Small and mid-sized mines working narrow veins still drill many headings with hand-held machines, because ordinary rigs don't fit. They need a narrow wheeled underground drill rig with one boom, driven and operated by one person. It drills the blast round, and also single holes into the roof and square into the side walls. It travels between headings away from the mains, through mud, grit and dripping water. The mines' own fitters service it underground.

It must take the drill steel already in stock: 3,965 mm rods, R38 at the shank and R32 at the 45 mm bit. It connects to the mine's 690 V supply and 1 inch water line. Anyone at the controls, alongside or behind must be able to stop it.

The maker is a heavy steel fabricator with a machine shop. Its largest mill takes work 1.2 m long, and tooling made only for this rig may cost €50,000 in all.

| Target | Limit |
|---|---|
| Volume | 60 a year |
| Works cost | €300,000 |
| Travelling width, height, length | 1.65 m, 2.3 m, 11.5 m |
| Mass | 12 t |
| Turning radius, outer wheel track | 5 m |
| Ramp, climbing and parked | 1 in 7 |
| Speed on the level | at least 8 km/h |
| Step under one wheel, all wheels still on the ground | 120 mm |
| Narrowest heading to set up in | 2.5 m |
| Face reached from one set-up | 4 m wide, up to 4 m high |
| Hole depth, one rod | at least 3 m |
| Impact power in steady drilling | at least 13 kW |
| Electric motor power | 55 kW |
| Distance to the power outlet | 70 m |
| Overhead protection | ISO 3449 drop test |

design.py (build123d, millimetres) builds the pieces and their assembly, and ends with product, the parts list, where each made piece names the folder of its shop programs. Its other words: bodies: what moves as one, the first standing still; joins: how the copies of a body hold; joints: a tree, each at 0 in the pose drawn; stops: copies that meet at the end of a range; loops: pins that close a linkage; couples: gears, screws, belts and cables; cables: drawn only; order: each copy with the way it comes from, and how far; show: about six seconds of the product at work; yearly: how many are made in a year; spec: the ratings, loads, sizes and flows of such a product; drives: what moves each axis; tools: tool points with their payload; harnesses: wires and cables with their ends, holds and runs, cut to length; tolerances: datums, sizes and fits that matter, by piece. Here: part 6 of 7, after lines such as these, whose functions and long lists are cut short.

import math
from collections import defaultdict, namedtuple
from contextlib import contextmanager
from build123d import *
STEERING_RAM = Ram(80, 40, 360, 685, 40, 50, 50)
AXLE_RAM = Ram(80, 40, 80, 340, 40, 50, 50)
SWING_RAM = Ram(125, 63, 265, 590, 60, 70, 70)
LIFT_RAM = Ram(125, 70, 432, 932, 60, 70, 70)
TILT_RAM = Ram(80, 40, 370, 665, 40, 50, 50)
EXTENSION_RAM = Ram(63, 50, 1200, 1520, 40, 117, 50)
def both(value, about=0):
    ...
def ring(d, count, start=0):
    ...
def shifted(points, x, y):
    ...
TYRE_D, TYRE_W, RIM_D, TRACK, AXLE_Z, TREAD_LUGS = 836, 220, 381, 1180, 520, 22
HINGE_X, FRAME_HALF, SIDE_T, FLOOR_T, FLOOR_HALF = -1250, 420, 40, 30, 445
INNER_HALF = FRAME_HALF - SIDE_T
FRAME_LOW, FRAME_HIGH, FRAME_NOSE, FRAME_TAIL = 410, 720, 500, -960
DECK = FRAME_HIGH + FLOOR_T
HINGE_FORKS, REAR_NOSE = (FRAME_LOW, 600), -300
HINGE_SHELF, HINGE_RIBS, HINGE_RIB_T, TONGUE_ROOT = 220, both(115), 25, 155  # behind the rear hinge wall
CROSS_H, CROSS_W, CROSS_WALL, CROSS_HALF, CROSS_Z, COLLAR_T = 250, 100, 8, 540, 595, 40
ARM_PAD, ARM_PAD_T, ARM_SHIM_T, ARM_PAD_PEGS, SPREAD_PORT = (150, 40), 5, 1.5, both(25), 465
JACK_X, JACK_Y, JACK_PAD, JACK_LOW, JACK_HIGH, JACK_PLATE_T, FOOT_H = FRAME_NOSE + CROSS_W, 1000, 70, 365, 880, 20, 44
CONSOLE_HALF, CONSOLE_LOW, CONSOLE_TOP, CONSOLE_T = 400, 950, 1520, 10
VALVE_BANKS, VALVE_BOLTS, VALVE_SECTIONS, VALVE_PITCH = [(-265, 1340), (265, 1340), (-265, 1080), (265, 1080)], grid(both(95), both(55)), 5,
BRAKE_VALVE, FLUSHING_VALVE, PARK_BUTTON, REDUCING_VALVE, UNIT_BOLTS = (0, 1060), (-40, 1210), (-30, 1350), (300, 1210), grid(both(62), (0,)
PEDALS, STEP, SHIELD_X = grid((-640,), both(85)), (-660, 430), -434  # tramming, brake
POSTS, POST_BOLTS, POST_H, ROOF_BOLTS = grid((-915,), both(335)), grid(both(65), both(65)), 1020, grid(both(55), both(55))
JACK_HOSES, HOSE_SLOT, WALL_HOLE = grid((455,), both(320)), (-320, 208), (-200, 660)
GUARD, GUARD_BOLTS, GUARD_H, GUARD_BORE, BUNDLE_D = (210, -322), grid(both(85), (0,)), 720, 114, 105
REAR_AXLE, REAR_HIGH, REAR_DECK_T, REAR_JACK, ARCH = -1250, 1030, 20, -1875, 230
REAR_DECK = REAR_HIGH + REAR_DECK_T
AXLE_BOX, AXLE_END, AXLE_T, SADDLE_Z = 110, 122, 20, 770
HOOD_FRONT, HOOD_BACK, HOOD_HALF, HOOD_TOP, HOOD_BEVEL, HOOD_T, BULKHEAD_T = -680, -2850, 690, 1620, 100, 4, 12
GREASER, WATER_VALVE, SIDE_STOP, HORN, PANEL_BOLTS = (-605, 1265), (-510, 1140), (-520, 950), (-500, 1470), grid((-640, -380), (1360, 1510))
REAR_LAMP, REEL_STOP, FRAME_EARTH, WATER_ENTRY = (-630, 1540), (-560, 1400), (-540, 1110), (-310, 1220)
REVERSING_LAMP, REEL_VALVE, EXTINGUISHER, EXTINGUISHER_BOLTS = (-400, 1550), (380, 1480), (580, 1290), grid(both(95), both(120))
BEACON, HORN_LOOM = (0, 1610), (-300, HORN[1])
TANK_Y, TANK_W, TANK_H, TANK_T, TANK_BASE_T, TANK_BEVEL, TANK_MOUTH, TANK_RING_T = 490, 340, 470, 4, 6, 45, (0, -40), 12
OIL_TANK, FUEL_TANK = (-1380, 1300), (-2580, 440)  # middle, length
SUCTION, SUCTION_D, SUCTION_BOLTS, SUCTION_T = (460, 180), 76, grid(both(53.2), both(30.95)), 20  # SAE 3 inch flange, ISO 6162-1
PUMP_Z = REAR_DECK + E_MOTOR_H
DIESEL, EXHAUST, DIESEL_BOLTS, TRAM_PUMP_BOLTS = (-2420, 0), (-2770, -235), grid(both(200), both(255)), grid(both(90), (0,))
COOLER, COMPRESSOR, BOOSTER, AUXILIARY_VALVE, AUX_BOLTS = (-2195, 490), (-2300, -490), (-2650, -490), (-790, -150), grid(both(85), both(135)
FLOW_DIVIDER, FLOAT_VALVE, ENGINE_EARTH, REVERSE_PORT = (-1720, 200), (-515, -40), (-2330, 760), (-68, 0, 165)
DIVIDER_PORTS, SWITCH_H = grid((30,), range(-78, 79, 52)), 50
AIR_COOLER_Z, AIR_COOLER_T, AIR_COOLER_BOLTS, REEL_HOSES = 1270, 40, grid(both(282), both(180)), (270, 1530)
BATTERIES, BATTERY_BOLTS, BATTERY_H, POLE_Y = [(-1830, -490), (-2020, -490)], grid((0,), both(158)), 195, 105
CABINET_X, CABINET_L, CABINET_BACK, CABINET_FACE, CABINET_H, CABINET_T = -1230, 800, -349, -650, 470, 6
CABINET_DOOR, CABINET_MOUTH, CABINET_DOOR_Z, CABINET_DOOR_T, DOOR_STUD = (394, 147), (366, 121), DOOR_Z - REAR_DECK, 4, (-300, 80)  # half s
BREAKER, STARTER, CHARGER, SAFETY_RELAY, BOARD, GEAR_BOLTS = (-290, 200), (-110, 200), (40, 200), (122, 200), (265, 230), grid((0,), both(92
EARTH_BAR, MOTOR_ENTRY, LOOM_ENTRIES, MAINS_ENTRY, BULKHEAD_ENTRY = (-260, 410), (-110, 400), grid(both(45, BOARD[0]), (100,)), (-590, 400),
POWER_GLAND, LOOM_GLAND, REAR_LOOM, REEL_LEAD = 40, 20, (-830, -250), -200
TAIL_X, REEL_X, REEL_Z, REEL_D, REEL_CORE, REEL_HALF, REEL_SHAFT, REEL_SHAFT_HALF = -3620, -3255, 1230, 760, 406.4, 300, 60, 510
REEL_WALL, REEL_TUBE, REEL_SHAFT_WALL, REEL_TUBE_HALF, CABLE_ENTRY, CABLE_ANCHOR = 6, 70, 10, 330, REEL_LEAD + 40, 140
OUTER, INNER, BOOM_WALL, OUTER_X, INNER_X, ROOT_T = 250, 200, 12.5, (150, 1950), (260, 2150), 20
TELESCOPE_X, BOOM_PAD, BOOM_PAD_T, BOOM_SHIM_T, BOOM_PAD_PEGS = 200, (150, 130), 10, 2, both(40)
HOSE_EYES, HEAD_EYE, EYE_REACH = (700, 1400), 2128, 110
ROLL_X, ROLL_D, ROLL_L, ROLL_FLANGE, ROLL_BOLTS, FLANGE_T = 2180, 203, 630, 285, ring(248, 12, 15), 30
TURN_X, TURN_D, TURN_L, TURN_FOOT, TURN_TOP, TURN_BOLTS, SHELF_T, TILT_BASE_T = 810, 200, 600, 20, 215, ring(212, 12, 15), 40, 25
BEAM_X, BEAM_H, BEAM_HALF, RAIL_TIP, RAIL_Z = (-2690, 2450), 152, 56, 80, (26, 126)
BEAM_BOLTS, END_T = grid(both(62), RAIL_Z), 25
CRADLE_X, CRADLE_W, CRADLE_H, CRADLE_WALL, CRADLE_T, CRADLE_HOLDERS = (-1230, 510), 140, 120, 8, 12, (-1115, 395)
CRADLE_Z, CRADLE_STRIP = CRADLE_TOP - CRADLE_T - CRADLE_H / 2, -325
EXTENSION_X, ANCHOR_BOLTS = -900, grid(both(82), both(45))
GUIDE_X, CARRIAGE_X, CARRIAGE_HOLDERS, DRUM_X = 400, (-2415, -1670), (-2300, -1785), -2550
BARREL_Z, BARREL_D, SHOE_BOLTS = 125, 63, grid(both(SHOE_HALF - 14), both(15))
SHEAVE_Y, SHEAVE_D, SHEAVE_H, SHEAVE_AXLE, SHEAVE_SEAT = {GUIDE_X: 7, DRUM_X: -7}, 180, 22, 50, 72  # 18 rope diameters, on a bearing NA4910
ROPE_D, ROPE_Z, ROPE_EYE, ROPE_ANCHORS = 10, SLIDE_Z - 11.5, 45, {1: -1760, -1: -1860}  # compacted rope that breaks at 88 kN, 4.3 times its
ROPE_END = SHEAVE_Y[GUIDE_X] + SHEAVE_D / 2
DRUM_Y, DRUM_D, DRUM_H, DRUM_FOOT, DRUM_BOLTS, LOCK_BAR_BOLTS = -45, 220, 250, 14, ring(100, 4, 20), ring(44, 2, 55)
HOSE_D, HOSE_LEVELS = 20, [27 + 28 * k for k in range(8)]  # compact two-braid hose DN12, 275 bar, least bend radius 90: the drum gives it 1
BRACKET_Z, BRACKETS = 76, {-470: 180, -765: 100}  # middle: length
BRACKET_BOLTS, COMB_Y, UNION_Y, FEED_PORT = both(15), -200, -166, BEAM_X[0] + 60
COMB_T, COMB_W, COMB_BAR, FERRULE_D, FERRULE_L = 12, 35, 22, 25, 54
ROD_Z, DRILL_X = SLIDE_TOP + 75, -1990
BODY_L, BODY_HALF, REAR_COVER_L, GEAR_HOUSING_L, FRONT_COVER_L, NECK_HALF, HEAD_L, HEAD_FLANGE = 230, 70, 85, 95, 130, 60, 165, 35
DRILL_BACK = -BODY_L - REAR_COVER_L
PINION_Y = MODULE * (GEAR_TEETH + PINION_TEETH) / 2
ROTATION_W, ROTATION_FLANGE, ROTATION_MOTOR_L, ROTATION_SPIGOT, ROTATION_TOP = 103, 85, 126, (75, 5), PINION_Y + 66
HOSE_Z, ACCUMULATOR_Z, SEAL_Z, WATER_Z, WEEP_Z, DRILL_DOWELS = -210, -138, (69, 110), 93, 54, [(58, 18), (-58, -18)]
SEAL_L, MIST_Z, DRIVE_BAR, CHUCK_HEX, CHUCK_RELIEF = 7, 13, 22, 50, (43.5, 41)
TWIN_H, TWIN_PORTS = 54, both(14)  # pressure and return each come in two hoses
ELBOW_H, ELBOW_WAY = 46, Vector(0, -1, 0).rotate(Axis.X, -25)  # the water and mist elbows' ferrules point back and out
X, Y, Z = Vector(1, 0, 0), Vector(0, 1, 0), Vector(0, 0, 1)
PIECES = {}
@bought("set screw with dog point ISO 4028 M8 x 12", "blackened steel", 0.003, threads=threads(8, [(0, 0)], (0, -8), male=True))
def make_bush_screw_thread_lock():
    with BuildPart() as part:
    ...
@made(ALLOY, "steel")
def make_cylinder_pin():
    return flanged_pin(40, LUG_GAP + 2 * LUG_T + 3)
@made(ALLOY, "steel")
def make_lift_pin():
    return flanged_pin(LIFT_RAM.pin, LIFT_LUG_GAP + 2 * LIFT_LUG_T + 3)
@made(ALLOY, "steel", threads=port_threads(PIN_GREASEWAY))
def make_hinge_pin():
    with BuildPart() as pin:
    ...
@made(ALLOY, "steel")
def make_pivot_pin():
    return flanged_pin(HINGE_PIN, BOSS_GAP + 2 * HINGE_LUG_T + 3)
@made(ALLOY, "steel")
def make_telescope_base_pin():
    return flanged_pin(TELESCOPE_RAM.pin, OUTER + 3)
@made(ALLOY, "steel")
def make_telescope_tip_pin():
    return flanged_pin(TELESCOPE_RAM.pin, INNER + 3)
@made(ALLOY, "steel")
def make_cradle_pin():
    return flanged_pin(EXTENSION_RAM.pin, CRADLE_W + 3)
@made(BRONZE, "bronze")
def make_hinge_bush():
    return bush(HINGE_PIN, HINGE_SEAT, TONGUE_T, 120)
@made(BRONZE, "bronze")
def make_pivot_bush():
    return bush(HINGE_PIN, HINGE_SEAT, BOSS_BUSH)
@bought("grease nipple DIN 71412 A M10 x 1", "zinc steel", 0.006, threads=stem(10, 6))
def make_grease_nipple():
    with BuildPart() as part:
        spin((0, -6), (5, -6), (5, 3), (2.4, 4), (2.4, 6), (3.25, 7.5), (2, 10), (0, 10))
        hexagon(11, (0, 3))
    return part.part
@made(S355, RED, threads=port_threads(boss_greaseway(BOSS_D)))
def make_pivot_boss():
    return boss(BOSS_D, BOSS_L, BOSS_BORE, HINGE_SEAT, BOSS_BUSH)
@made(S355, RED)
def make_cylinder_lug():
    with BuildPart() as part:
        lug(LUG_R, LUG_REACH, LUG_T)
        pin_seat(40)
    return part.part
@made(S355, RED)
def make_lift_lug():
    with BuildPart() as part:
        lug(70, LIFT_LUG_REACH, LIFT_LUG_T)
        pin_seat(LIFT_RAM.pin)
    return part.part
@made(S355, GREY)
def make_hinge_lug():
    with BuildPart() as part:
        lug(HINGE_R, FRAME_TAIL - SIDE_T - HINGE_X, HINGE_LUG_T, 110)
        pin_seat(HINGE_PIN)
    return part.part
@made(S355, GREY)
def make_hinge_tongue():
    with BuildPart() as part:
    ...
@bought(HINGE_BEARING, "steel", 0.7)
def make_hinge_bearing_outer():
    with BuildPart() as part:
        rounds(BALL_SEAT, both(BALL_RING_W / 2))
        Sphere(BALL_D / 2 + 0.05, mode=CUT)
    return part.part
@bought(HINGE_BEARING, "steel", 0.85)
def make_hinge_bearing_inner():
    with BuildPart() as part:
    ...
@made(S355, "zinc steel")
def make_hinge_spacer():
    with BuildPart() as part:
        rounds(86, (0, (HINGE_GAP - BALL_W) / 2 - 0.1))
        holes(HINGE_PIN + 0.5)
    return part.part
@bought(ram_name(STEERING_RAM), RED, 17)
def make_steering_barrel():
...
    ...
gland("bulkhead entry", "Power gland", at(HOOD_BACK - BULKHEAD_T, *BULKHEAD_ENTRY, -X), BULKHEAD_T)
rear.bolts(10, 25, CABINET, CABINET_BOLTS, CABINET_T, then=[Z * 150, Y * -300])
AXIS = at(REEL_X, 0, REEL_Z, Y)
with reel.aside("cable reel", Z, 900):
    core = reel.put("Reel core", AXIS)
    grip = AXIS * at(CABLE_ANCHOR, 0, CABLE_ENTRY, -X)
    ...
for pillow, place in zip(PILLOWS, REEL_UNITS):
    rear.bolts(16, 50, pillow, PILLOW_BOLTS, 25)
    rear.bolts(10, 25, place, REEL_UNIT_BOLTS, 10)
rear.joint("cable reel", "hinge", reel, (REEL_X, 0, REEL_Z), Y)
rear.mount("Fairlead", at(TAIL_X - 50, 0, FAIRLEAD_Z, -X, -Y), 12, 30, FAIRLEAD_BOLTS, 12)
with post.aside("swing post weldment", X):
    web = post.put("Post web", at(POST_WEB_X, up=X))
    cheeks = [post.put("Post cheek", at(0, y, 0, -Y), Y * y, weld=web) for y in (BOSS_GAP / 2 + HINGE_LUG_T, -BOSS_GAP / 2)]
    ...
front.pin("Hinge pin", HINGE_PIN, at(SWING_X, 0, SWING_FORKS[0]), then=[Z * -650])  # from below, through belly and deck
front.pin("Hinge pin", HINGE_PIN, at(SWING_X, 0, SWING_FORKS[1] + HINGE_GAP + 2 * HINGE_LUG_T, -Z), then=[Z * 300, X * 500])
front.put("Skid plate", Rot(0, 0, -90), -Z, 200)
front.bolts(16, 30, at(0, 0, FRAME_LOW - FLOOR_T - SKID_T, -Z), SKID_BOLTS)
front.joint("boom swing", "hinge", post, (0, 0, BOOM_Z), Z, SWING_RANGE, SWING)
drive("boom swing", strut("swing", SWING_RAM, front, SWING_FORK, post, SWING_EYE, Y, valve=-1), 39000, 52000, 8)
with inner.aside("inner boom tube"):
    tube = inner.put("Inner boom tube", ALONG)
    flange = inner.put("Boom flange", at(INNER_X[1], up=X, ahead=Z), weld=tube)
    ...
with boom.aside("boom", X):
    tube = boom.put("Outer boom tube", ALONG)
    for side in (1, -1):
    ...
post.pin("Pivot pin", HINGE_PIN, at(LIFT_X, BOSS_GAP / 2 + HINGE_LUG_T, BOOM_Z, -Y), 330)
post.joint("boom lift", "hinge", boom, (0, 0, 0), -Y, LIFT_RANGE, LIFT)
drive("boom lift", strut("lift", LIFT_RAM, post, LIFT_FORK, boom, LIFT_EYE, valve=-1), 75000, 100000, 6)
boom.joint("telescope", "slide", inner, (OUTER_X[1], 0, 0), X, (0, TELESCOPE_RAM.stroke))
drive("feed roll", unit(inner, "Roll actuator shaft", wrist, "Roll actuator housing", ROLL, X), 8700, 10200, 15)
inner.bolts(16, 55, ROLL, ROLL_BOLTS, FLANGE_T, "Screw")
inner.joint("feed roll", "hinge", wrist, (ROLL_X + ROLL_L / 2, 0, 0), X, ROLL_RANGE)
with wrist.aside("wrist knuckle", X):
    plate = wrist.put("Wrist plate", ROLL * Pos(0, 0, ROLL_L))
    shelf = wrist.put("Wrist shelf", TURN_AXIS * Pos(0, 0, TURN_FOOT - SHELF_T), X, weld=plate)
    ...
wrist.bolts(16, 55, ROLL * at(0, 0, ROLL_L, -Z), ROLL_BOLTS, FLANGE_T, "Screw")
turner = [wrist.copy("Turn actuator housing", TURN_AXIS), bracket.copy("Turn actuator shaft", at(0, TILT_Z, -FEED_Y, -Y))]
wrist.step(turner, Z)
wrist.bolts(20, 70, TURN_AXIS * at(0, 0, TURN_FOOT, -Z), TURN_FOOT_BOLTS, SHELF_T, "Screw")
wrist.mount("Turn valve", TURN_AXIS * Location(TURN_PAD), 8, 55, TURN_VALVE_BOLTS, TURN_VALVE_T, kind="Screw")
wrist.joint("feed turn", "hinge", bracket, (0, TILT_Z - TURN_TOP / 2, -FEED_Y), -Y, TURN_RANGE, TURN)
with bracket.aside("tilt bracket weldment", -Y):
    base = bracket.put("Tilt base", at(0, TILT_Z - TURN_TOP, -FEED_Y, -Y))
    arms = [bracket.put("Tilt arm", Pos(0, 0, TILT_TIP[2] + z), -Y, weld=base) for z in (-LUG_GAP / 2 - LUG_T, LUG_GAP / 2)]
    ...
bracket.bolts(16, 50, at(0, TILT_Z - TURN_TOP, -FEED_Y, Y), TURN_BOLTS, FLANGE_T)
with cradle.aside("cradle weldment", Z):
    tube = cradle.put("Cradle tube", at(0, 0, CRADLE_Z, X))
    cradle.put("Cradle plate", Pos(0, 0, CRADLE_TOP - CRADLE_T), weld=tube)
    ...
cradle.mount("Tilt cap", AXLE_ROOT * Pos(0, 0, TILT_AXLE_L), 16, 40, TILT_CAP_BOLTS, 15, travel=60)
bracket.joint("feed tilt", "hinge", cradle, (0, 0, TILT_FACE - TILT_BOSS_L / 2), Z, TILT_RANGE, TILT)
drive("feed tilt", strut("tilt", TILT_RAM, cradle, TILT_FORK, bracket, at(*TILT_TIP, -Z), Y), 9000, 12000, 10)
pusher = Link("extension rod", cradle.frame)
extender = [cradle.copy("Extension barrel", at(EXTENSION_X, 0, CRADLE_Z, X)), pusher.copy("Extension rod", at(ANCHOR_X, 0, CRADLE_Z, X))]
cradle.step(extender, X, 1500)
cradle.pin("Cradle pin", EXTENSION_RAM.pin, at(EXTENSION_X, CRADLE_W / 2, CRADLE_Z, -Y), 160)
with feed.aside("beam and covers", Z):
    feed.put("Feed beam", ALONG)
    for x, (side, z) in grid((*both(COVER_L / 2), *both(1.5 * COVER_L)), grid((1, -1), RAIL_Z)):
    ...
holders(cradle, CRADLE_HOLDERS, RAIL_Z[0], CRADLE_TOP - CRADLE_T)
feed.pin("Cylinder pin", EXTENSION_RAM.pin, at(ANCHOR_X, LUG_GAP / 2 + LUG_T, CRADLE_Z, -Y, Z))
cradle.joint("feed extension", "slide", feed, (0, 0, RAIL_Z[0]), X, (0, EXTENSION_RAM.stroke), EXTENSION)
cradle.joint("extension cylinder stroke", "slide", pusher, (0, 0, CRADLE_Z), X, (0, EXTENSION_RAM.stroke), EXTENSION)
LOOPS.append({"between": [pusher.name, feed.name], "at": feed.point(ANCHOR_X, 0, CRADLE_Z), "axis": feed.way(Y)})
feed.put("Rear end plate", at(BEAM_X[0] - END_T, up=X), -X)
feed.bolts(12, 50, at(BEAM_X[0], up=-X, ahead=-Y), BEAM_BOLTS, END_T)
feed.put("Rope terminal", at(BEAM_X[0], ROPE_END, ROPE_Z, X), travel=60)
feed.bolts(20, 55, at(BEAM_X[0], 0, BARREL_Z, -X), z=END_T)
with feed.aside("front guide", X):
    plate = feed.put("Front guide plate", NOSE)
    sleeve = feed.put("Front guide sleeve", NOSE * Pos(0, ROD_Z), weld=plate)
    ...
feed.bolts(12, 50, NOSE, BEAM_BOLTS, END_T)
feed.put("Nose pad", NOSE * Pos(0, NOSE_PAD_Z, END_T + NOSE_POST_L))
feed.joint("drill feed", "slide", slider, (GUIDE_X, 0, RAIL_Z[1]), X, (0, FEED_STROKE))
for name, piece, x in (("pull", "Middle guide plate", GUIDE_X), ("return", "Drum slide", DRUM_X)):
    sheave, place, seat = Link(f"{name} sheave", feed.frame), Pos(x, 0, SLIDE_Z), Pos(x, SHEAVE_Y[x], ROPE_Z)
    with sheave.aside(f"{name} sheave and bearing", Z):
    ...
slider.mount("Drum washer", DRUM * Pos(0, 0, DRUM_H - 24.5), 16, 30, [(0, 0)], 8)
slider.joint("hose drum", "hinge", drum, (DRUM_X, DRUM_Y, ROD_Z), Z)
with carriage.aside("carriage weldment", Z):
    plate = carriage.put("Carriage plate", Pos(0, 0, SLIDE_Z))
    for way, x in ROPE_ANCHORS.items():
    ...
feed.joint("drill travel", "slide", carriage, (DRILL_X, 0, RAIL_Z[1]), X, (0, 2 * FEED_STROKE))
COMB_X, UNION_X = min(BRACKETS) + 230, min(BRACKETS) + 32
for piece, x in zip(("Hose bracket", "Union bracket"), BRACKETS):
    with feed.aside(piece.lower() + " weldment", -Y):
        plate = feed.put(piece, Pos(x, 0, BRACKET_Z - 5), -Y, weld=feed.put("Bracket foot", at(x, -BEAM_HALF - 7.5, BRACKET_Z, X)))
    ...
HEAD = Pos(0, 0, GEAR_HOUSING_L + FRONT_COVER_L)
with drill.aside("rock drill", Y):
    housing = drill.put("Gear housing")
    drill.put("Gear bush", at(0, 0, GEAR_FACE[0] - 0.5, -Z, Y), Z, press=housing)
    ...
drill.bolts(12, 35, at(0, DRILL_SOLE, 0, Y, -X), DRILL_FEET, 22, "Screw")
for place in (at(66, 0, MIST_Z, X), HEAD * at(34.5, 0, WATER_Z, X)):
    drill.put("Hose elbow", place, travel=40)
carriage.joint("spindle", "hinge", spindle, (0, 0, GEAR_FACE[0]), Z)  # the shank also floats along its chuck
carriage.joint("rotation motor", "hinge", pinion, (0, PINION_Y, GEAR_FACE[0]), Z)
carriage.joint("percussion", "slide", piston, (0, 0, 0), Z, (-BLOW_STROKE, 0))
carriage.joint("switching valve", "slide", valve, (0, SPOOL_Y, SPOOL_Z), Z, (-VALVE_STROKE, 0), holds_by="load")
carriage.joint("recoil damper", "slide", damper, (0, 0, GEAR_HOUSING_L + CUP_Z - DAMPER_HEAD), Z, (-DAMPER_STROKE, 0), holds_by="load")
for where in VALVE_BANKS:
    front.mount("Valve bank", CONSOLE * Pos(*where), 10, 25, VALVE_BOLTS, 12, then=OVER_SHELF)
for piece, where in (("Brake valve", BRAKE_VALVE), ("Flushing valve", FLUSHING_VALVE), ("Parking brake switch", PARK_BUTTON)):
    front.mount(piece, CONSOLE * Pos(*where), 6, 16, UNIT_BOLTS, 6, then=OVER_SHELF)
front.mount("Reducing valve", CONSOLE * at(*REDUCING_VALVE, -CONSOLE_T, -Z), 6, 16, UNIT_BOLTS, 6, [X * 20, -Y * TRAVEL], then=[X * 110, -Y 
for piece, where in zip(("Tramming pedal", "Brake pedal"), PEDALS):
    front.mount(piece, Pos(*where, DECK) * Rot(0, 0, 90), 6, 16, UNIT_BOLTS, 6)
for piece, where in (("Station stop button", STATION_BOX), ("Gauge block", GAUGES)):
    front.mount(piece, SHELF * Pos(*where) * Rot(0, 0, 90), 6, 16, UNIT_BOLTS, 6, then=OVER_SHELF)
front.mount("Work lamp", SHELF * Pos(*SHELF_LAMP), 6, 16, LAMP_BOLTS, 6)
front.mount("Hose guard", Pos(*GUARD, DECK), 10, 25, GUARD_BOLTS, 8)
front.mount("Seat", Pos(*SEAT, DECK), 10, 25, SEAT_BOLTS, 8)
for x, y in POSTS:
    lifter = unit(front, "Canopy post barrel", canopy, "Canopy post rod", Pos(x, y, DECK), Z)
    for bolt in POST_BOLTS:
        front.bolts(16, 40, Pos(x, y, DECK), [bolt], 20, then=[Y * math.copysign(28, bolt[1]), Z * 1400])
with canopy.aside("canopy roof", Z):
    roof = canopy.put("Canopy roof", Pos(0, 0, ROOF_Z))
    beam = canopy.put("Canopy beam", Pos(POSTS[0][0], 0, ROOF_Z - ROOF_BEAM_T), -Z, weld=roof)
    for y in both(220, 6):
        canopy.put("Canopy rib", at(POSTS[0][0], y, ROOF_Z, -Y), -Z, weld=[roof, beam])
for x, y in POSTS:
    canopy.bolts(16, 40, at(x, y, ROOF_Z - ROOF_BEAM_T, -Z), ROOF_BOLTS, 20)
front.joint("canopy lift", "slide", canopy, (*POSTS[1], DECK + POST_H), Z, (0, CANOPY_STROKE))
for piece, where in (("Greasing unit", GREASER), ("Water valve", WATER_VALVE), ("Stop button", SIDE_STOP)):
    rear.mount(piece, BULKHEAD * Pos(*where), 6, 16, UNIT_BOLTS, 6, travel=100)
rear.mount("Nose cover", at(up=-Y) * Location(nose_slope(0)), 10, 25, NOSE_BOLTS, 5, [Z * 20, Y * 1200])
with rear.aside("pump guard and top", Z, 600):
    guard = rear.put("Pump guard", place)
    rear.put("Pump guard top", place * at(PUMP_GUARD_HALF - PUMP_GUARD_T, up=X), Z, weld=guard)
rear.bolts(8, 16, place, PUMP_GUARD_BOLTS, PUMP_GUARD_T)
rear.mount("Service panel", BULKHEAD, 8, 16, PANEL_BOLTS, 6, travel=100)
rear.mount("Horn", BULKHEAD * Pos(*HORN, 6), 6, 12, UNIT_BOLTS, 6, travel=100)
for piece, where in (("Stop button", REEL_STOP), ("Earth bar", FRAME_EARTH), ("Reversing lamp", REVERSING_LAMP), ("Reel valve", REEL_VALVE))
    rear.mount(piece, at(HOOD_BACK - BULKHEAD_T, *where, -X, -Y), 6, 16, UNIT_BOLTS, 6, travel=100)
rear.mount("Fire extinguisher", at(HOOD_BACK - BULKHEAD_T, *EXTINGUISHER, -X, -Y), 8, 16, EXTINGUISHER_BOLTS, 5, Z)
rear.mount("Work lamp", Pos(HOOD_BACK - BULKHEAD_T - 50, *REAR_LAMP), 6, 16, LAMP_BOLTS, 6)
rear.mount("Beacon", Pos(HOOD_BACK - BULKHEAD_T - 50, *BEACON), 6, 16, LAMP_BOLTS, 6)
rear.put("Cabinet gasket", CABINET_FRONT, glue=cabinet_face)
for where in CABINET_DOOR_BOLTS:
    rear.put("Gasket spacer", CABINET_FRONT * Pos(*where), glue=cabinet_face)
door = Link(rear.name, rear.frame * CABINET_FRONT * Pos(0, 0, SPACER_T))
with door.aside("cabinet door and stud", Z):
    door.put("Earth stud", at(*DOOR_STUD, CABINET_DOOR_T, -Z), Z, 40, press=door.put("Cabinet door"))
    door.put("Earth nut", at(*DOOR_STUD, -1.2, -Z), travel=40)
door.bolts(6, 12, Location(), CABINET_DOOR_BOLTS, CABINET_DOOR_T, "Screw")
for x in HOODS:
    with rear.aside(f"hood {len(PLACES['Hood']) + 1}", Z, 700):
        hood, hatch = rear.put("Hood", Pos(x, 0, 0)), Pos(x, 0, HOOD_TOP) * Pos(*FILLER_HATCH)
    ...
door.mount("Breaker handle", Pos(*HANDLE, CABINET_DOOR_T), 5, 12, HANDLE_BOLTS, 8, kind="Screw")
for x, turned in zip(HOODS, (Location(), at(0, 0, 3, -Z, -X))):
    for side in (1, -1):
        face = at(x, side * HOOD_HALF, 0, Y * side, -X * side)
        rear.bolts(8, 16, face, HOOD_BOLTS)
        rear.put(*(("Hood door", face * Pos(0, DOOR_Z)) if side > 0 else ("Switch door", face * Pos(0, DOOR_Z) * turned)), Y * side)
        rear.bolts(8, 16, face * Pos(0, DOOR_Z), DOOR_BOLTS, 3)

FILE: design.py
for size in ("6x16", "20x30"):
    PIECES[f"Dowel {size}"] = {"bought": f"ISO2338 {size}"}
for d, length in ((8, 14), (12, 80), (16, 20), (20, 80)):
    PIECES[f"Dowel {d}x{length}"] = {"bought": f"grooved pin ISO 8740, {d} x {length}", "finish": "steel", "material": "steel"}


# ================================================================ ropes and hydraulic hoses
# The piston pump feeds percussion (120 l/min at 200 bar, in two hoses each way), feed, boom and jacks (210 bar) through the lever banks; the 63 cm3 gear pump feeds
# the rotation's section (83 l/min), the 16 cm3 one the compressor and the water pump. All return oil passes the cooler, through which the flushing water runs.
# Drilling steadily, rotation takes 8 kW at 50 bar and the rest 7 kW; the power control then leaves percussion 34 kW (180 bar, 230 J, 65 Hz), and less as the rod binds.
# The four banks share pressure, return and a sense line to the piston pump. The diesel's steering pump feeds the banks and the reel valve, and its charge pump
# the brake release valve. Behind that valve the tramming pedal strokes the drive pump, and the brake pedal drains the spring brakes and the float valve's pilot.
# The flow divider gives each wheel a quarter of the flow. The drive's flushing oil, with 13 kW of loss on a ramp, returns through the core in the diesel fan's intake.
# Hoses are only drawn, along the boom as one sleeve; bought units have no port holes; drain, gauge and grease lines are left out

CABLES, TANK_PORT, FLOAT_PORT = [], REAR_DECK + TANK_BASE_T + TANK_H + TANK_RING_T + 36, FRAME_HIGH + 45


def hose(d, *through, finish="black rubber"):
    """through: a link, then (x, y, z, direction) for each point on it, then the next link."""
    points = []
    for item in through:
        if isinstance(item, Link):
            link = item
        else:
            points.append([link.name, link.point(*item[:3]), link.way(item[3])])
    CABLES.append({"d": d, "finish": finish, "through": points})


def port(name, ram, offset):
    """Where a hose meets a pinned cylinder's valve block."""
    return LINKS[f"{name} barrel"], (offset, ram.bore / 2 + 53, ram.pin + 100, -Y)


def riser(x, y):
    """Up through a slot in the deck beside the tower."""
    return [(x, y, FRAME_HIGH, Z), (x, y, DECK + 90, Z)]


def back(points):
    return [(*p[:3], -p[3]) for p in reversed(points)]


def to_front(y, z):
    """Through both hinge walls and the cross wall, from the middle of their holes."""
    return [(REAR_NOSE - SIDE_T - HINGE_SHELF, 240 + y, CROSS_Z + z, X), (-330, 240 + y, CROSS_Z + z, X), front, (-970, 240 + y, CROSS_Z + z, X), (-430, 240 + y, CROSS_Z + z, X)]


for (x, y), way, end in zip(SHEAVE_Y.items(), (1, -1), (BEAM_X[0] + 26, BEAM_X[1] - 110)):  # pull and return rope
    wrap = [(x + way * a, y + way * b, ROPE_Z, (-way * b, way * a, 0)) for a, b in ring(SHEAVE_D, 8, -90)[:5]]
    hose(ROPE_D, carriage, (ROPE_ANCHORS[way] + way * (END_T / 2 + 26), -way * ROPE_EYE, ROPE_Z, X * way), slider, *wrap,
         feed, (end, way * ROPE_END, ROPE_Z, -X * way), finish="steel")

ELBOW_X, ELBOW_Y, MOTOR_X = DRILL_X + HOSE_Z, BODY_HALF + TWIN_H, DRILL_X + DRILL_BACK - ROTATION_MOTOR_L + 20
PRESSURE = [[(ELBOW_X - 14 - FERRULE_L, ELBOW_Y, ROD_Z + offset, X)] for offset in TWIN_PORTS]
ROTATION = [[(MOTOR_X - 14, 46, ROD_Z + PINION_Y + offset, X - Y * 0.3)] for offset in both(38)]
RETURN = [[(-2400, 78, z, X), (ELBOW_X + offset - 105, 78, z, X), (ELBOW_X + offset, -25, 435, -Y), (ELBOW_X + offset, -ELBOW_Y, ROD_Z + 14 + FERRULE_L, -Z)]
          for offset, z in zip(TWIN_PORTS[::-1], (415, 440))]
SPOUT = Vector(ELBOW_WAY.Y, ELBOW_WAY.Z) * (20 + FERRULE_L)
WATER = [(-2400, 100, 238, X + Y * 0.4), (-2200, 170, 236, X), (-1960, 220, 260, X), (*Vector(DRILL_X + HEAD.position.Z + WATER_Z, 34.5 + ELBOW_H, ROD_Z) + SPOUT, -SPOUT)]
MIST = [(-2400, 95, 353, X + Y * 0.4), (-2200, 160, 335, X), (*Vector(DRILL_X + MIST_Z, 66 + ELBOW_H, ROD_Z) + SPOUT, -SPOUT)]
DRILL_PORTS = [WATER, *PRESSURE, ROTATION[0], MIST, ROTATION[1], *RETURN]
for z, to_drill, union, (dy, dz) in zip(COMB_LEVELS, DRILL_PORTS, ARM_UNIONS, sorted(ring(66, len(HOSE_LEVELS), 10), key=lambda p: p[1])):
    wrap = [(DRUM_X + a, DRUM_Y - b, z, (-b, -a, 0)) for a, b in ring(DRUM_D, 8, 90)[:5]]
    hose(HOSE_D, feed, (UNION_X - FERRULE_L, UNION_Y, z, -X), slider, *wrap, carriage, *to_drill)
    hose(HOSE_D, feed, (UNION_X + COMB_T + FERRULE_L, UNION_Y, z, X), (COMB_X + COMB_T / 2, COMB_Y, z, X), arm_end, (*union, -65, Z))
    hose(24, arm_end, (*union, 90, Z), feed, (300, dy - 395, 130 + dz, X))
hose(10, drill, (BODY_HALF + 19, 7, FRONT_CHAMBER_PORT.origin.Z, Y), (BODY_HALF + 16, 45, 45, Z), (NECK_HALF + 19, 7, GEAR_HOUSING_L + DAMPER_PORT[0][0].origin.Z, -Y))  # damper

# The sleeve holds 8 x 24, 2 x 16 and 8 x 14: 98 mm across. From the union plate to the tilt bracket it is free, and rolls in its U as the feed extends.
# The loop beside the roll actuator holds a metre for roll and turn; the two beside the boom, sliding in their eyes, 1.2 m for the telescope
SAG, EYE_Y = 470, -OUTER / 2 - EYE_REACH


def festoon(ahead, behind):
    quarter = (ahead - behind) / 4
    return [(ahead - quarter, EYE_Y, -SAG / 2, -Z), (ahead - 2 * quarter, EYE_Y, -SAG, -X), (behind + quarter, EYE_Y, -SAG / 2, Z), (behind, EYE_Y, 0, -X)]


hose(BUNDLE_D, feed, (290, -395, 130, X), (455, -280, 60, Y - Z * 0.6), cradle, (260, -195, -110, -X - Z * 0.5), bracket, (-110, -190, -300, -Z),
     (60, -60, -560, Y + X - Z * 0.5), inner, (HEAD_EYE + 500, EYE_Y - 15, 100, -Z), (HEAD_EYE + 490, EYE_Y - 15, -290, -Z), (HEAD_EYE + 325, EYE_Y - 10, -SAG, -X),
     (HEAD_EYE + 165, EYE_Y, -SAG / 2, Z), (HEAD_EYE, -INNER / 2 - EYE_REACH, 0, -X), boom, *festoon(HEAD_EYE, HOSE_EYES[1]), *festoon(*HOSE_EYES[::-1]),
     front, (GUARD[0] + 170, GUARD[1] + 15, DECK + GUARD_H + 150, -X), (*GUARD, DECK + GUARD_H - 10, -Z), (*GUARD, FRAME_HIGH, -Z), (100, -215, 640, Y * 0.4 - X),
     (0, -HOSE_SLOT[1], 655, -X), (-200, -HOSE_SLOT[1], 620, -X), *riser(HOSE_SLOT[0] + 15, -HOSE_SLOT[1])[:1], (-365, -240, 900, Z - X * 0.3))
hose(44, feed, (0, -BEAM_HALF, BRACKET_Z, -Y), (130, -305, 40, X), cradle, (245, -220, -120, Y - Z), bracket, (60, -170, -260, -X - Z))  # the feed's pair in its wrap
for side in (1, -1):  # its two pipes lie between the rails, and end at the rod of the feed cylinder
    groove, mouth = (-BEAM_HALF - 4.5, BRACKET_Z + 18 * side), BRACKET_Z + 5 * side
    hose(8, feed, (-12, *groove, -X), (FEED_PORT + 40, *groove, -X), (FEED_PORT, -48, mouth, Y), (FEED_PORT, -28, mouth, Y),
         (FEED_PORT - 10 + 10 * side, 0, BARREL_Z - 18, Z), finish="steel")
for offset in both(14):
    hose(22, inner, (HEAD_EYE + 500, EYE_Y - 15, 170 + offset, X + Z), wrist, (2800, -215, 200 + offset, X), (3080, -265 + offset, 50, X - Z), (3170, -110, 70 + offset, Y),
         (ROLL_X + TURN_X + 132, 0, TURN_FOOT + 57 + offset, -X + Y))  # turn, each in its wrap
    hose(14, inner, (HEAD_EYE + 165, EYE_Y, -200, Y), (ROLL_X + 55 + offset, -45, -168, Y))  # roll
    hose(18, bracket, (-110, -190, -340, -X), (-350, 130 + offset, -300, Y - X * 0.5), cradle, (-520, 245 + offset, -260, -X), *port("tilt", TILT_RAM, offset))
    hose(14, bracket, (-110, -190, -380, -X), cradle, (-600, 60 + offset, -300, -X), (-1080, 75 + offset, -230, Z * 0.3 - X), (CRADLE_X[0] - 60, offset, -125, Z),
         (CRADLE_X[0], offset, CRADLE_Z, X), (EXTENSION_X - EXTENSION_RAM.pin, offset, CRADLE_Z, X))  # feed extension
    hose(18, front, (-375 + offset, -200, 995, -Z), (-300, -165 + offset, 905, X), (-40, -190 + offset, 930, X), post, (230, -215 + offset, 1100, X + Z * 0.3),
         *port("lift", LIFT_RAM, offset))
    hose(18, front, (-375 + offset, 300, 995, -Z), (-350 + offset, 400, 935, Y), (-335 + offset, 475, 885, -Z), *port("swing", SWING_RAM, offset))
    hose(18, front, (-385, -230 + offset, 995, -Z), *back(riser(-378, offset - HOSE_SLOT[1])), (-430, WALL_HOLE[0] + offset, WALL_HOLE[1], -X),
         (-600, -90 + offset, CROSS_Z + offset, -X), *port("steering", STEERING_RAM, offset))
    hose(18, front, (-375 + offset, -232, 995, -Z), (-330, -205 + offset, 925, X + Y), (-250, -165 + offset, 940, X + Z * 0.5), (-100, -185 + offset, 1300, Z + X * 0.5), post, (200, -200 + offset, 1500, X),
         boom, (100 + offset, -50, 190, Y), (75, offset, 115, -Z), (140, offset, 75, X), (TELESCOPE_X + 75, offset, 38, X - Z))  # telescope
for (x, y), hand, side, lane in zip(JACK_HOSES, ("right", "left"), (-1, 1), (WALL_HOLE, (240, 635))):
    for offset in both(10):
        hose(18, front, (-375, side * 205 + offset, 995, -Z), (-335, side * 195 + offset, 925, X), *back(riser(-255, side * 205 + offset)), (-150, lane[0] + offset, 670, X),
             (410, lane[0] + offset, lane[1], X), (462, (lane[0] + y) / 2, 670 + offset, Y * side), (x + offset, y, DECK - 25, Z), (640, y - side * 50 + offset, 790, X),
             (745 + offset, side * 300, 690, -Z), (745 + offset, side * 450, 565, Y * side), LINKS[f"{hand} stabilizer"], (730 + offset, side * 690, 735, Y * side + Z),
             (JACK_X + offset, side * (JACK_Y - 165), JACK_HIGH - 45, Y * side - X * 0.5))
    for offset in both(8):
        mouth = JACK_X - side * CROSS_W / 2, offset - side * SPREAD_PORT
        hose(14, front, (-385, side * -355 + offset, 995, -Z), (-345, side * -425 + offset, 950, X), (-50, side * -425 + offset, DECK + 10, X),
             (400, side * -425 + offset, DECK + 10, X), (mouth[0] - 60, mouth[1], 785, X), (*mouth, CROSS_Z + CROSS_H / 2, -Z), (*mouth, CROSS_Z + 25, -Z))  # spread
    hose(16, front, (-410, side * 330, 995, -Z), (-450, side * 335, DECK + 185 + side * 15, -X), (POSTS[0][0] + 55, side * 335, DECK + 185 + side * 15, -X))  # canopy post
    for offset in both(7):
        y = side * 25 + offset
        hose(14, rear, (REAR_JACK + offset, side * (FRAME_HALF + JACK_PAD - 165), JACK_HIGH - 45, -Y * side), (-1760, 100 + side * 80 + offset, 840, X),
             (-1540, 240 + y, 885, X), (-1000, 240 + y, 900, X - Z * 0.4), *to_front(y, 42), *riser(-320 + y, 215), (-410, 265 + y, 995, Z))  # rear jack
    hose(16, LINKS["axle lock barrel"], (side * 14, AXLE_RAM.bore / 2 + 53, AXLE_RAM.pin + 90, Y), rear, (-1030, -140 - side * 12, 825, X), (-850, -110 - side * 12, 810, X),
         (FLOAT_VALVE[0] - 35, FLOAT_VALVE[1] - 22 - side * 12, FLOAT_PORT, X))  # axle float
    hose(14, *port("axle lock", AXLE_RAM, side * 14)[:1], (side * 14, AXLE_RAM.bore / 2 + 53, AXLE_RAM.pin + 70, Y), rear, (-900, 0, 900 + side * 10, Y + X),
         *to_front(side * 56, 22), *riser(-320 + side * 8, 200), (-375, 265 + side * 8, 995, Z))  # axle lock
    hose(10, rear, (-1975, side * 40, 795, Z), (-1540, 240 + side * 8, 955, X), (-1000, 240 + side * 8, 935, X - Z * 0.4), *to_front(side * 8, 62)[:4],
         (PEDALS[0][0] + side * 7, PEDALS[0][1], FRAME_HIGH, Z), (PEDALS[0][0] + side * 7, PEDALS[0][1], DECK, Z))  # the tramming pedal's pilots
OUTLETS = [(x, y, FRAME_LOW + 140, Z) for x, y in shifted(DIVIDER_PORTS, *FLOW_DIVIDER)]
hose(28, rear, (-1950, 25, 795, Z), (-1850, 115, 870, X + Y), (FLOW_DIVIDER[0] - 38, FLOW_DIVIDER[1], FRAME_LOW + 140, -Z))
for d, start, side, offset in ((22, OUTLETS[0], -1, 14), (22, OUTLETS[1], 1, 0), (28, (-1950, -25, 795, Z), -1, -14)):  # rear wheels
    hose(d, rear, start, (-1560, side * 225 + offset, 900, X), (-1200, side * 140 + offset, 860, X), (-980, side * 135 + offset, 790, -Z), (-1080, side * 135 + offset, 725, -X),
         axle, (REAR_AXLE + offset, side * 170, AXLE_Z + AXLE_BOX, -Z), (REAR_AXLE + offset, side * 270, AXLE_Z, Y * side))
for d, start, offset, end in ((22, OUTLETS[2], -27, [(-160, 205, 575, X), (-45, 100, AXLE_Z + 60, -Y), (-45, -130, AXLE_Z + 60, -Y), (-25, -270, AXLE_Z - 10, -Y)]),
                              (22, OUTLETS[3], 27, [(-120, 220, 520, X), (-25, 270, AXLE_Z - 10, Y)]),
                              (28, (-2000, -25, 795, Z), 0, [(-120, 190, 520, X), (25, 270, AXLE_Z - 10, Y)])):  # front wheels
    hose(d, rear, start, (-1560, 240 + offset, 925, X), (-1000, 240 + offset, 860, X - Z * 0.4), *to_front(offset, -35), *end)
for link, x in ((front, 0), (axle, REAR_AXLE)):  # the two motors of an axle share the undivided drive line and the brake line
    for d, offset in ((22, 45), (12, 0)):
        hose(d, link, (x + offset, -270, AXLE_Z + 50, Y), (x + offset, 0, AXLE_Z + 77, Y), (x + offset, 270, AXLE_Z + 50, Y))
hose(12, front, (-375, 0, BRAKE_VALVE[1] - 35, -Z), *back(riser(-388, 195)), (-430, 195, CROSS_Z + 40, -X), (PEDALS[1][0] + 8, PEDALS[1][1], FRAME_HIGH, Z),
     (PEDALS[1][0] + 8, PEDALS[1][1], DECK, Z))  # brakes: release valve, pedal, front axle, rear axle
hose(12, front, (PEDALS[1][0] - 8, PEDALS[1][1], DECK, -Z), (PEDALS[1][0] - 8, PEDALS[1][1], FRAME_HIGH, -Z), (-430, 188, CROSS_Z - 25, X), (-150, 190, 575, X),
     (-50, 270, AXLE_Z + 45, Y))
hose(12, rear, (FLOAT_VALVE[0] - 35, FLOAT_VALVE[1] + 36, FLOAT_PORT - 15, -X), (-680, 130, 630, Y - Z), *to_front(0, -62), (-60, 270, AXLE_Z, Y))
hose(12, rear, (FLOAT_VALVE[0] - 35, FLOAT_VALVE[1] + 14, FLOAT_PORT - 15, -X), (-1060, 190, 690, -X),
     axle, (REAR_AXLE, 191, AXLE_Z + AXLE_BOX - 10, -Z), (REAR_AXLE, 270, AXLE_Z + 50, Y))
hose(12, rear, (-2025, 25, 795, Z), (-1560, 268, 955, X), (-1000, 268, 935, X - Z * 0.4), *to_front(22, 62), *riser(-372, 228), (-385, 120, 935, -Y),
     (-375, 25, BRAKE_VALVE[1] - 35, Z))  # charge pressure to the brake release valve
hose(10, front, (-375, -25, BRAKE_VALVE[1] - 35, -Z), *back(riser(-380, -180)), (-430, WALL_HOLE[0], WALL_HOLE[1] + 20, -X),
     (PEDALS[0][0], PEDALS[0][1] - 11, FRAME_HIGH, Z), (PEDALS[0][0], PEDALS[0][1] - 11, DECK, Z))  # and on to the tramming pedal
hose(14, front, (-375, -280, 995, -Z), (-325, -280, CONSOLE_LOW - 30, X), (-280, -280, REDUCING_VALVE[1] - 35, Z))  # feed extension, through the reducing valve
hose(14, front, (-280, -320, REDUCING_VALVE[1] - 35, -Z), (-280, -320, CONSOLE_LOW, -Z), (-350, -255, 905, Y - X))
DECK_HOLE, STUB_Y, STUB_LOW, STUB_HIGH = HOOD_FRONT - 130, COOLER[1] - 135, REAR_DECK + 80, REAR_DECK + 350
WATER_STUB, OIL_STUB = both(30, COOLER[0])
hose(34, rear, (-885, 0, 1425, Z), (DECK_HOLE, 150, 1400, -Z), (DECK_HOLE, 162, REAR_HIGH, -Z), *to_front(-38, 5), *riser(-360, 182), (-400, 200, 995, Z))  # pressure
hose(28, rear, (-590, 65, PUMP_Z, Y), (HOOD_FRONT, 125, PUMP_Z - 50, -X - Z), (DECK_HOLE + 38, 200, REAR_DECK, -Z), *to_front(0, 38), *riser(-350, 205), (-375, 232, 995, Z))  # rotation
hose(10, rear, (-850, 40, 1400, Y), (DECK_HOLE - 35, 160, 1300, -Z), (DECK_HOLE - 35, 165, REAR_HIGH, -Z), *to_front(-52, -28), *riser(-340, 228), (-410, 222, 995, Z))  # load sense
for d, x in ((28, -368), (28, -400), (10, -424)):  # pressure, return and sense from bank to bank
    (y, high), (_, low), half = VALVE_BANKS[1], VALVE_BANKS[3], VALVE_SECTIONS * VALVE_PITCH / 2 - 1
    hose(d, front, (x, y - half, low - 40, -Y), (x, 0, CONSOLE_LOW + 40, -Y), (x, half - y, low - 40, -Y))
    for side in (1, -1):
        hose(d, front, (x, side * (y + half), low + 30, Y * side), (x, side * (y + half + 90), (low + high) / 2, Z), (x, side * (y + half), high - 30, -Y * side))
hose(16, rear, (FLOAT_VALVE[0] - 35, FLOAT_VALVE[1] + 25, FLOAT_PORT + 15, -X), (DECK_HOLE + 35, 160, REAR_HIGH, Z), (DECK_HOLE - 20, 270, 1200, Z), (-860, 285, 1450, Z),
     (-1100, 400, TANK_PORT, -X), (OIL_TANK[0] + 45, 450, TANK_PORT, -X))  # the float valve's return
hose(38, rear, (OIL_STUB, STUB_Y, STUB_LOW, -Y), (-2050, 265, STUB_LOW, X), (-960, 262, STUB_LOW, X), (DECK_HOLE, 238, REAR_DECK, -Z), *to_front(38, 5),
     *riser(-322, 178), (-400, 240, 995, Z))  # return
hose(38, rear, (OIL_STUB, STUB_Y, STUB_HIGH, -Y), (-2080, 270, 1480, X + Z), (-1900, 330, TANK_PORT, X), (-1640, 350, TANK_PORT, X), (OIL_TANK[0] - 45, 450, TANK_PORT, X))
hose(90, rear, *((OIL_TANK[0] + SUCTION[0], y, REAR_DECK + TANK_BASE_T + SUCTION[1], -Y) for y in (220, 95)))  # suction: flooded, 1 m/s at the pumps' full 265 l/min
hose(28, rear, (OIL_TANK[0] - 32, 418, TANK_PORT, -X - Y), (-1560, 280, 1545, -X - Y * 0.3), (-1900, 235, 1400, -Z - X * 0.6), (-1960, 170, 900, -Z), (-1980, 68, 660, -Y))
hose(18, rear, (-1920, 0, 795, Z), (-1920, -150, 1080, Z), (-1700, -240, 1160, X), (-1100, -245, 1180, X), (-860, -40, 1400, Y))  # steering and boom on diesel
hose(34, rear, (HOOD_FRONT + 70, WATER_VALVE[0] + 85, WATER_VALVE[1], Y), (HOOD_FRONT, *WATER_ENTRY, -X), (-1880, -305, 1220, -X), (-2080, 0, 1380, Y),
     (WATER_STUB, STUB_Y, STUB_HIGH, Y))  # water: from the mine through the cooler and the pump to the flushing valve
hose(34, rear, (WATER_STUB, STUB_Y, STUB_LOW, -Y), (-2140, 150, 1110, -Y), (-2150, -240, 1110, -Y), (-2300, -315, 1110, -X), (-2440, -330, 1105, -X), (-2505, -520, 1100, -Y),
     (-2590, -660, 1125, -X), (BOOSTER[0], BOOSTER[1] - 130, 1100, Y))
hose(34, rear, (BOOSTER[0] + 100, BOOSTER[1], REAR_DECK + 285, X), (-2380, -350, 1300, X), (-2150, -320, 1280, X), (-2010, 0, 1180, Y), (-1820, 228, 1100, X),
     (-960, 222, 1100, X), (DECK_HOLE, 200, REAR_DECK, -Z), *to_front(0, 5), *riser(-285, 180), (-345, 165, 915, -X), (-385, 105, 1020, Z), (-375, 30 - FLUSHING_VALVE[0], FLUSHING_VALVE[1] - 35, Z))
hose(14, rear, (COMPRESSOR[0] + 110, COMPRESSOR[1] + 95, 1180, Y), (-2050, 0, 1140, X + Y), (-1850, 235, 1140, X), (-960, 230, 1140, X), (DECK_HOLE - 40, 200, REAR_DECK, -Z),
     *to_front(-22, 62), *riser(-290, 207), (-345, 195, 925, -X), (-405, 70, 1020, Z), (-375, -FLUSHING_VALVE[0], FLUSHING_VALVE[1] - 35, Z))  # air
hose(80, rear, (DIESEL[0] - 160, -200, FRAME_LOW + 750, -Z - Y), (DIESEL[0] - 210, EXHAUST[1], 1000, -Z), (DIESEL[0] - 230, EXHAUST[1], 680, -Z),
     (*EXHAUST, 500, -X - Z), finish="aluminium")  # lagged exhaust: down the side that has no oil, and out under the tail
hose(22, rear, (-2030, 68, 620, Y), (-2050, 240, 800, Z), (-2300, 275, 1090, -X), (HOOD_BACK + AIR_COOLER_T, 282, AIR_COOLER_Z - 160, -X))  # the drive's flushing oil
hose(22, rear, (HOOD_BACK + AIR_COOLER_T, 282, AIR_COOLER_Z + 160, X), (-2300, 235, 1500, X), (-1900, 280, TANK_PORT + 10, X), (-1600, 310, TANK_PORT + 10, X),
     (OIL_TANK[0] - 40, 430, TANK_PORT + 15, X + Y * 0.5))
hose(16, rear, (-475, -48, PUMP_Z, -Y), (-550, -105, PUMP_Z - 20, -X), (HOOD_FRONT, -125, PUMP_Z - 80, -X - Z), (-705, AUXILIARY_VALVE[1], 1130, -Z),
     (AUXILIARY_VALVE[0] + 48, AUXILIARY_VALVE[1], 1090, -X))
hose(16, rear, (AUXILIARY_VALVE[0], AUXILIARY_VALVE[1] + 35, 1090, Y), (-890, 150, 1085, Y), (-990, 280, 1085, -X), (-2050, 280, 1085, -X),
     (OIL_STUB, STUB_Y, STUB_LOW - 15, Y + Z))
for x, y, z, lane in ((COMPRESSOR[0], COMPRESSOR[1] + 70, 1345, -16), (BOOSTER[0], BOOSTER[1] + 45, 1420, 16)):  # compressor and water pump motors
    for offset in both(9):
        hose(16, rear, (AUXILIARY_VALVE[0] - 48, AUXILIARY_VALVE[1] + lane, 1090 + offset, -X), (-1100, -275, z - 40 + offset, -X), (-1900, -300, z + offset, -X),
             (x + 120, -375, z + offset, -X), (x, y, z + offset, -Y))
hose(12, rear, (FUEL_TANK[0], 380, TANK_PORT, -Y), (-2480, 270, 1200, -Z), (DIESEL[0], 155, 800, -Y))  # fuel
for offset, start in ((-20, [(-1930, 30, 795, Z), (-2000, 215, 1200, Z)]), (20, [(OIL_TANK[0], 380, TANK_PORT, -Y), (-1600, 290, 1440, -X - Z * 0.3)])):  # reel
    hose(16, rear, *start, (-2300, 285, 1310 + offset, -X), (-2730, REEL_HOSES[0], REEL_HOSES[1] + offset / 2, -X),
         (HOOD_BACK - BULKHEAD_T, REEL_HOSES[0], REEL_HOSES[1] + offset / 2, -X),
         (HOOD_BACK - 45, REEL_VALVE[0] - 48, REEL_VALVE[1] + offset, Y))
    hose(16, rear, (HOOD_BACK - 55, REEL_VALVE[0] + offset, REEL_VALVE[1] + 35, Z), (-3100, 470 + offset, 1540, Y * 0.5 - X), (REEL_X, 620 + offset, REEL_Z + 60, -Z))

# ================================================================ wiring
# 690 V three-phase, 57 A: trailing cable - slip ring - main breaker 80 A - motor starter - power pack motor; frame, cabinet, door and motor each have an earth wire.
# 24 V, 7 A: two batteries in series, kept up by the alternator and the 8 A charger; fused 200 A at the pole, 10 A at the engine, and on the relay board 7.5 A
# for controls and horn and 5 A for the lamps. Battery minus meets the frame only through the engine's 35 mm2 strap; the board's fixing holes are on no net.
# The three stop buttons lie in series in both channels of the safety relay. Its first path feeds the selector; the other three break, inside the cabinet, the
# starter's coil (drill), the fuel solenoid and the brake release valve (tram): a stop ends all oil flow and sets the brakes, whatever chafes in a loom.
# The parking brake switch and the reel's last-turns switch are in series with that valve, so the brakes hold while the diesel runs. K1 feeds the two work lamps.
# At tram the beacon flashes, and the reverse pilot's pressure switch works reversing lamp and alarm. Horn button and oil warning lamp are always live.
# The axes are worked by the lever banks, so no wire runs along the boom.

def terminal(link, on, by, where, out, row=X, **more):
    return {"on": f"{on}-1" if on in PIECES else on, "by": by, "at": link.point(*where), "out": link.way(out), "row": link.way(row), **more}


def plug(link, on, pins, where, out, **more):
    """A Deutsch DT plug, whose housing goes on once the loom is threaded."""
    return terminal(link, on, f"Deutsch {pins}", where, out, **{"after": on, "fitted_in_place": True, **more})


def clamp(on, where, side, offset=0, pitch=32):
    """A row of screw terminals on top of (1) or under (-1) a unit in the cabinet."""
    return terminal(panel, on, "ferrule", (where[0] + offset, where[1] + 80 * side, 60), Y * side, pitch=pitch)


def harness(name, after, ends, runs, wires, **more):
    named_in_runs = [stop for run in runs for stop in (run["via"] if isinstance(run, dict) else run) if isinstance(stop, str)]
    return {"name": name, "after": after, "ends": ends, "holds": {k: HOLDS[k] for k in named_in_runs if k not in ends}, "runs": runs, "wires": wires, **more}


def covered(cover, *via):
    return {"via": list(via), "cover": cover}


def phases(nets, a, b):
    return [[net, f"{a}.{k}", f"{b}.{k}", f"25 mm2 flex 1000 V {colour}", 57] for k, (net, colour) in enumerate(zip(nets.split(), ("brown", "black", "grey")), 1)]


def earth(a, b):
    return ["PE", a, b, "25 mm2 flex 1000 V green-yellow"]


def thin(*rows):
    return [[net, a, b, f"0.75 mm2 flex {colour}", amps] for net, a, b, colour, amps in rows]


def square(link, place):
    return {str(k): link.point(*(place * Pos(*p)).position) for k, p in enumerate(ring(14, 4, 45), 1)}


panel, spool = Link(rear.name, rear.frame * PANEL), Link(reel.name, reel.frame * AXIS)
CABLE_END, ROTOR_END = (REEL_CORE / 2, 0, CABLE_ENTRY), (0, 0, 50 - REEL_SHAFT_HALF)
SAFETY_NETS = "+24V GND S11 S12 S21 S22 RESET RUN DRILL PUMP TRAM FUEL RELEASE"  # the relay's own bridges feed its first path and ground its last
POLE_Z, (FIRST, SECOND) = REAR_DECK + BATTERY_H + 17, BATTERIES
HARNESSES = [
    harness("Reel", "Trailing cable-1",
            {"cable": terminal(spool, "Trailing cable", "lead", CABLE_END, -X, Y, pins=square(spool, at(*CABLE_END, -X))),
             "rotor": terminal(spool, "Slip ring rotor", "ferrule", ROTOR_END, Z, Y, pins=square(spool, Pos(*ROTOR_END)), fitted_in_place=True)},
            [covered("sleeve", "cable", 72, "cable anchor", 400, spool.point(30, 0, REEL_LEAD + 3), spool.point(-5, 0, REEL_LEAD - 50), "rotor")],
            [*phases("L1 L2 L3", "cable", "rotor"), earth("cable.4", "rotor.4")]),
    harness("Mains", "@cable reel",
            {"ring": terminal(rear, "Slip ring case", "ferrule", (REEL_X + 95, -620, REEL_Z), X, Y, pitch=16), "breaker": clamp("Main breaker", BREAKER, 1),
             "earth": terminal(panel, "Earth bar-2", "ferrule", (EARTH_BAR[0] - 25, EARTH_BAR[1], 30), Z),
             "sheath": {"by": "strip", "body": rear.name, "at": rear.point(CABINET_X - CABINET_L / 2 + 22, MAINS_ENTRY[0], REAR_DECK + MAINS_ENTRY[1]), "along": rear.way(X)}},
            [["ring", 300, "bulkhead entry", 425, "mains", 985, rear.point(-2140, -630, 1370), "mains entry", 37, "sheath"], ["sheath", 275, "breaker"], ["sheath", 255, "earth"]],
            [*phases("L1 L2 L3", "sheath", "breaker"), earth("sheath.4", "earth.1")],
            cables=[{"kind": "4x25 flex cable 1000 V", "d": 22.4, "from": "ring", "to": "sheath",
                     "cores": [["L1", "1", "1", "brown", 57], ["L2", "2", "2", "black", 57], ["L3", "3", "3", "grey", 57], ["PE", "4", "4", "green-yellow", 0]]}]),

    harness("Starter", "Earth bar-2", {"breaker": clamp("Main breaker", BREAKER, -1), "starter": clamp("Motor starter", STARTER, -1)},
            [["breaker", 235, "starter"]], phases("T1 T2 T3", "breaker", "starter")),
    harness("Charger", "Earth bar-2", {"starter": clamp("Motor starter", STARTER, -1, 75, 8), "charger": clamp("Charger", CHARGER, -1, 0, 8)},
            [["starter", 100, "charger"]], [[net, f"starter.{k}", f"charger.{k}", f"1.5 mm2 1000 V {colour}", 0.4] for k, net,
                        colour in ((1, "F1", "brown"), (2, "F2", "black"))]),
    harness("Motor", "@cabinet",
            {"starter": clamp("Motor starter", STARTER, 1), "earth": terminal(panel, "Earth bar-2", "ferrule", (EARTH_BAR[0] + 25, EARTH_BAR[1], 30), Z),
             "motor": terminal(rear, "Electric motor", "ferrule", (CABINET_X + MOTOR_ENTRY[0], -100, REAR_DECK + 440), -Y, pitch=16)},
            [["starter", 155, "motor entry"], ["earth", 190, "motor entry"], covered("sleeve", "motor entry", 250, "motor")],
            [*phases("U V W", "starter", "motor"), earth("earth.1", "motor.4")]),
    harness("Frame earth", "Earth bar-3",
            {"ring": terminal(rear, "Slip ring case", "ferrule", (REEL_X + 95, -550, REEL_Z), X, Y),
             "frame": terminal(rear, "Earth bar-3", "ferrule", (HOOD_BACK - BULKHEAD_T - 30, *FRAME_EARTH), -X, Y)},
            [["ring", 300, "frame"]], [earth("ring.1", "frame.1")]),
    harness("Door earth", "Cabinet gasket-1",
            {"earth": terminal(panel, "Earth bar-2", "ferrule", (*EARTH_BAR, 30), Z), "door": terminal(door, "Cabinet door", "ring M6", (*DOOR_STUD, 0), X, -Z)},
            [["earth", 380, door.point(-200, 90, -40), "door"]], [["PE", "earth.1", "door.1", "6 mm2 flex green-yellow"]]),
    harness("Battery link", "Battery-2",
            {"plus": terminal(rear, "Battery-1", "ring M10", (FIRST[0], FIRST[1] + POLE_Y, POLE_Z), -X, Z),
             "minus": terminal(rear, "Battery-2", "ring M10", (SECOND[0], SECOND[1] + POLE_Y, POLE_Z), X, Z)},
            [["minus", 175, "plus"]], [["+12V", "minus.1", "plus.1", "35 mm2 flex black", 55]]),
    harness("Battery", "Battery isolator-1",
            {"plus": terminal(rear, "Battery isolator", "ring M10", (SECOND[0] + 29, SECOND[1] - POLE_Y + 8, POLE_Z), Y, Z),
             "minus": terminal(rear, "Battery-1", "ring M10", (FIRST[0], FIRST[1] - POLE_Y, POLE_Z), Y, Z),
             "diesel": terminal(rear, "Diesel engine", "screw", (DIESEL[0] + 130, -250, FRAME_LOW + 330), -Y, pitch=30)},
            [["plus", 830, rear.point(-1965, -385, POLE_Z + 45), rear.point(-1970, -215, 1040), "battery"],
             ["minus", 875, rear.point(-1880, -385, POLE_Z + 45), rear.point(-1910, -215, 1040), "battery"],
             covered("sleeve", "battery", 300, "diesel")],
            [["B+", "plus.1", "diesel.1", "35 mm2 flex red", 55], ["GND", "minus.1", "diesel.2", "35 mm2 flex black", 55]]),
    harness("Earth strap", "@diesel and pump",
            {"diesel": terminal(rear, "Diesel engine", "ring M10", (DIESEL[0] - 180, 155, ENGINE_EARTH[1]), X, Y),
             "frame": terminal(rear, "Earth bar-1", "ferrule", (ENGINE_EARTH[0], INNER_HALF - 30, ENGINE_EARTH[1]), -Y)},
            [["diesel", 380, "frame"]], [["GND", "diesel.1", "frame.1", "35 mm2 flex black", 55]]),
    harness("Cabinet control", "Earth bar-2",
            {"board": {"board": "Relay board-1", "ref": "J3"}, "charger": clamp("Charger", CHARGER, 1, 0, 8), "coil": clamp("Motor starter", STARTER, 1, 75, 8)},
            [["board", 200, "charger"], ["board", 335, panel.point(50, 360, 70), "coil"]],
            [["BATT", "charger.1", "board.1", "1.5 mm2 flex red", 8], ["GND", "charger.2", "board.2", "1.5 mm2 flex blue", 8],
             *thin(("PUMP", "board.3", "coil.1", "orange", 0.5), ("GND", "board.4", "coil.2", "blue", 0.5))]),
    harness("Safety", "Earth bar-2",
            {"board": {"board": "Relay board-1", "ref": "J4"}, "relay": terminal(panel, "Safety relay", "ferrule", (SAFETY_RELAY[0], SAFETY_RELAY[1] + 80, 50), Y, Z, pitch=6)},
            [covered("ties", "board", 240, "relay")], thin(*((net, f"board.{k}", f"relay.{k}", "blue" if net == "GND" else "red", 1) for k, net in enumerate(SAFETY_NETS.split(), 1)))),
    harness("Rear control", "Deck hatch-1",
            {"board": {"board": "Relay board-1", "ref": "J1", "after": "@cabinet", "fitted_in_place": True, "keyed": "coding key at pin 1"},
             "diesel": plug(rear, "Diesel engine-1", 4, (DIESEL[0] + 30, -155, 880), -Y, after="@diesel and pump", keyed="key B"),
             "stop": plug(rear, "Stop button-2", 4, (HOOD_BACK - BULKHEAD_T - 35, REEL_STOP[0], REEL_STOP[1] - 42), -Z, keyed="key A"),
             "lamp": plug(rear, "Work lamp-2", 2, (HOOD_BACK - BULKHEAD_T - 40, REAR_LAMP[0] + 50, REAR_LAMP[1] + 70), Y, keyed="key B"),
             "reversing": plug(rear, "Reversing lamp-1", 2, (HOOD_BACK - BULKHEAD_T - 40, REVERSING_LAMP[0], REVERSING_LAMP[1] - 35), -Z, keyed="key B"),
             "reverse": plug(rear, "Reverse switch-1", 2, DIESEL_FACE.from_local_coords(REVERSE_PORT) + Vector(*DIESEL, FRAME_LOW) - Y * SWITCH_H, -Y, keyed="key A", after="@diesel and pump"),
             "beacon": plug(rear, "Beacon-1", 2, (HOOD_BACK - BULKHEAD_T - 50, BEACON[0] - 30, BEACON[1] + 28), -Y, keyed="key A"),
             "turns": plug(rear, "Slip ring case-1", 2, (REEL_X + 67, -560, REEL_Z + 67), X + Z, row=Y, keyed="key C", after="@cable reel")},
            [["board", 140, "rear entry"],
             covered("braid", "rear entry", 235, "deck front", 550, "deck rear", 585, rear.point(-1950, -268, 1050), "engine", 490, "tail", 370,
                     rear.point(-2900, -350, 1070), "bulkhead", 475, "lamp"),
             covered("braid", "engine", 250, "diesel"), covered("braid", "bulkhead", 190, "stop"), covered("braid", "bulkhead", 300, "reversing"),
             covered("braid", "bulkhead", 385, "turns"), covered("braid", "bulkhead", 455, rear.point(-2900, -360, 1470), "beacon tie", 205, "beacon"),
             covered("braid", "reverse", 270, "drive pump", 535, rear.point(-2030, -355, 950), "engine")],
            [["BATT", "diesel.1", "board.1", "1.5 mm2 flex red", 8], ["GND", "diesel.2", "board.2", "1.5 mm2 flex blue", 8],
             *thin(("FUEL", "board.3", "diesel.3", "orange", 1), ("CRANK", "board.4", "diesel.4", "black", 0.3), ("LAMP", "board.5", "lamp.1", "white", 1.7),
                   ("GND", "board.6", "lamp.2", "blue", 1.7), ("TRAM", "board.7", "reverse.1", "green", 0.9), ("BACK", "reverse.2", "reversing.1", "white", 0.9),
                   ("GND", "board.8", "reversing.2", "blue", 0.9), ("TRAM", "board.15", "beacon.1", "green", 0.4), ("GND", "board.16", "beacon.2", "blue", 0.4),
                   ("S11", "board.9", "stop.1", "yellow", 0.1), ("A1", "board.10", "stop.2", "violet", 0.1), ("S21", "board.11", "stop.3", "pink", 0.1),
                   ("B1", "board.12", "stop.4", "grey", 0.1), ("TURNS", "board.13", "turns.1", "brown", 0.8), ("RELEASE", "board.14", "turns.2", "turquoise", 0.8))]),
    harness("Front control", "Deck hatch-1",
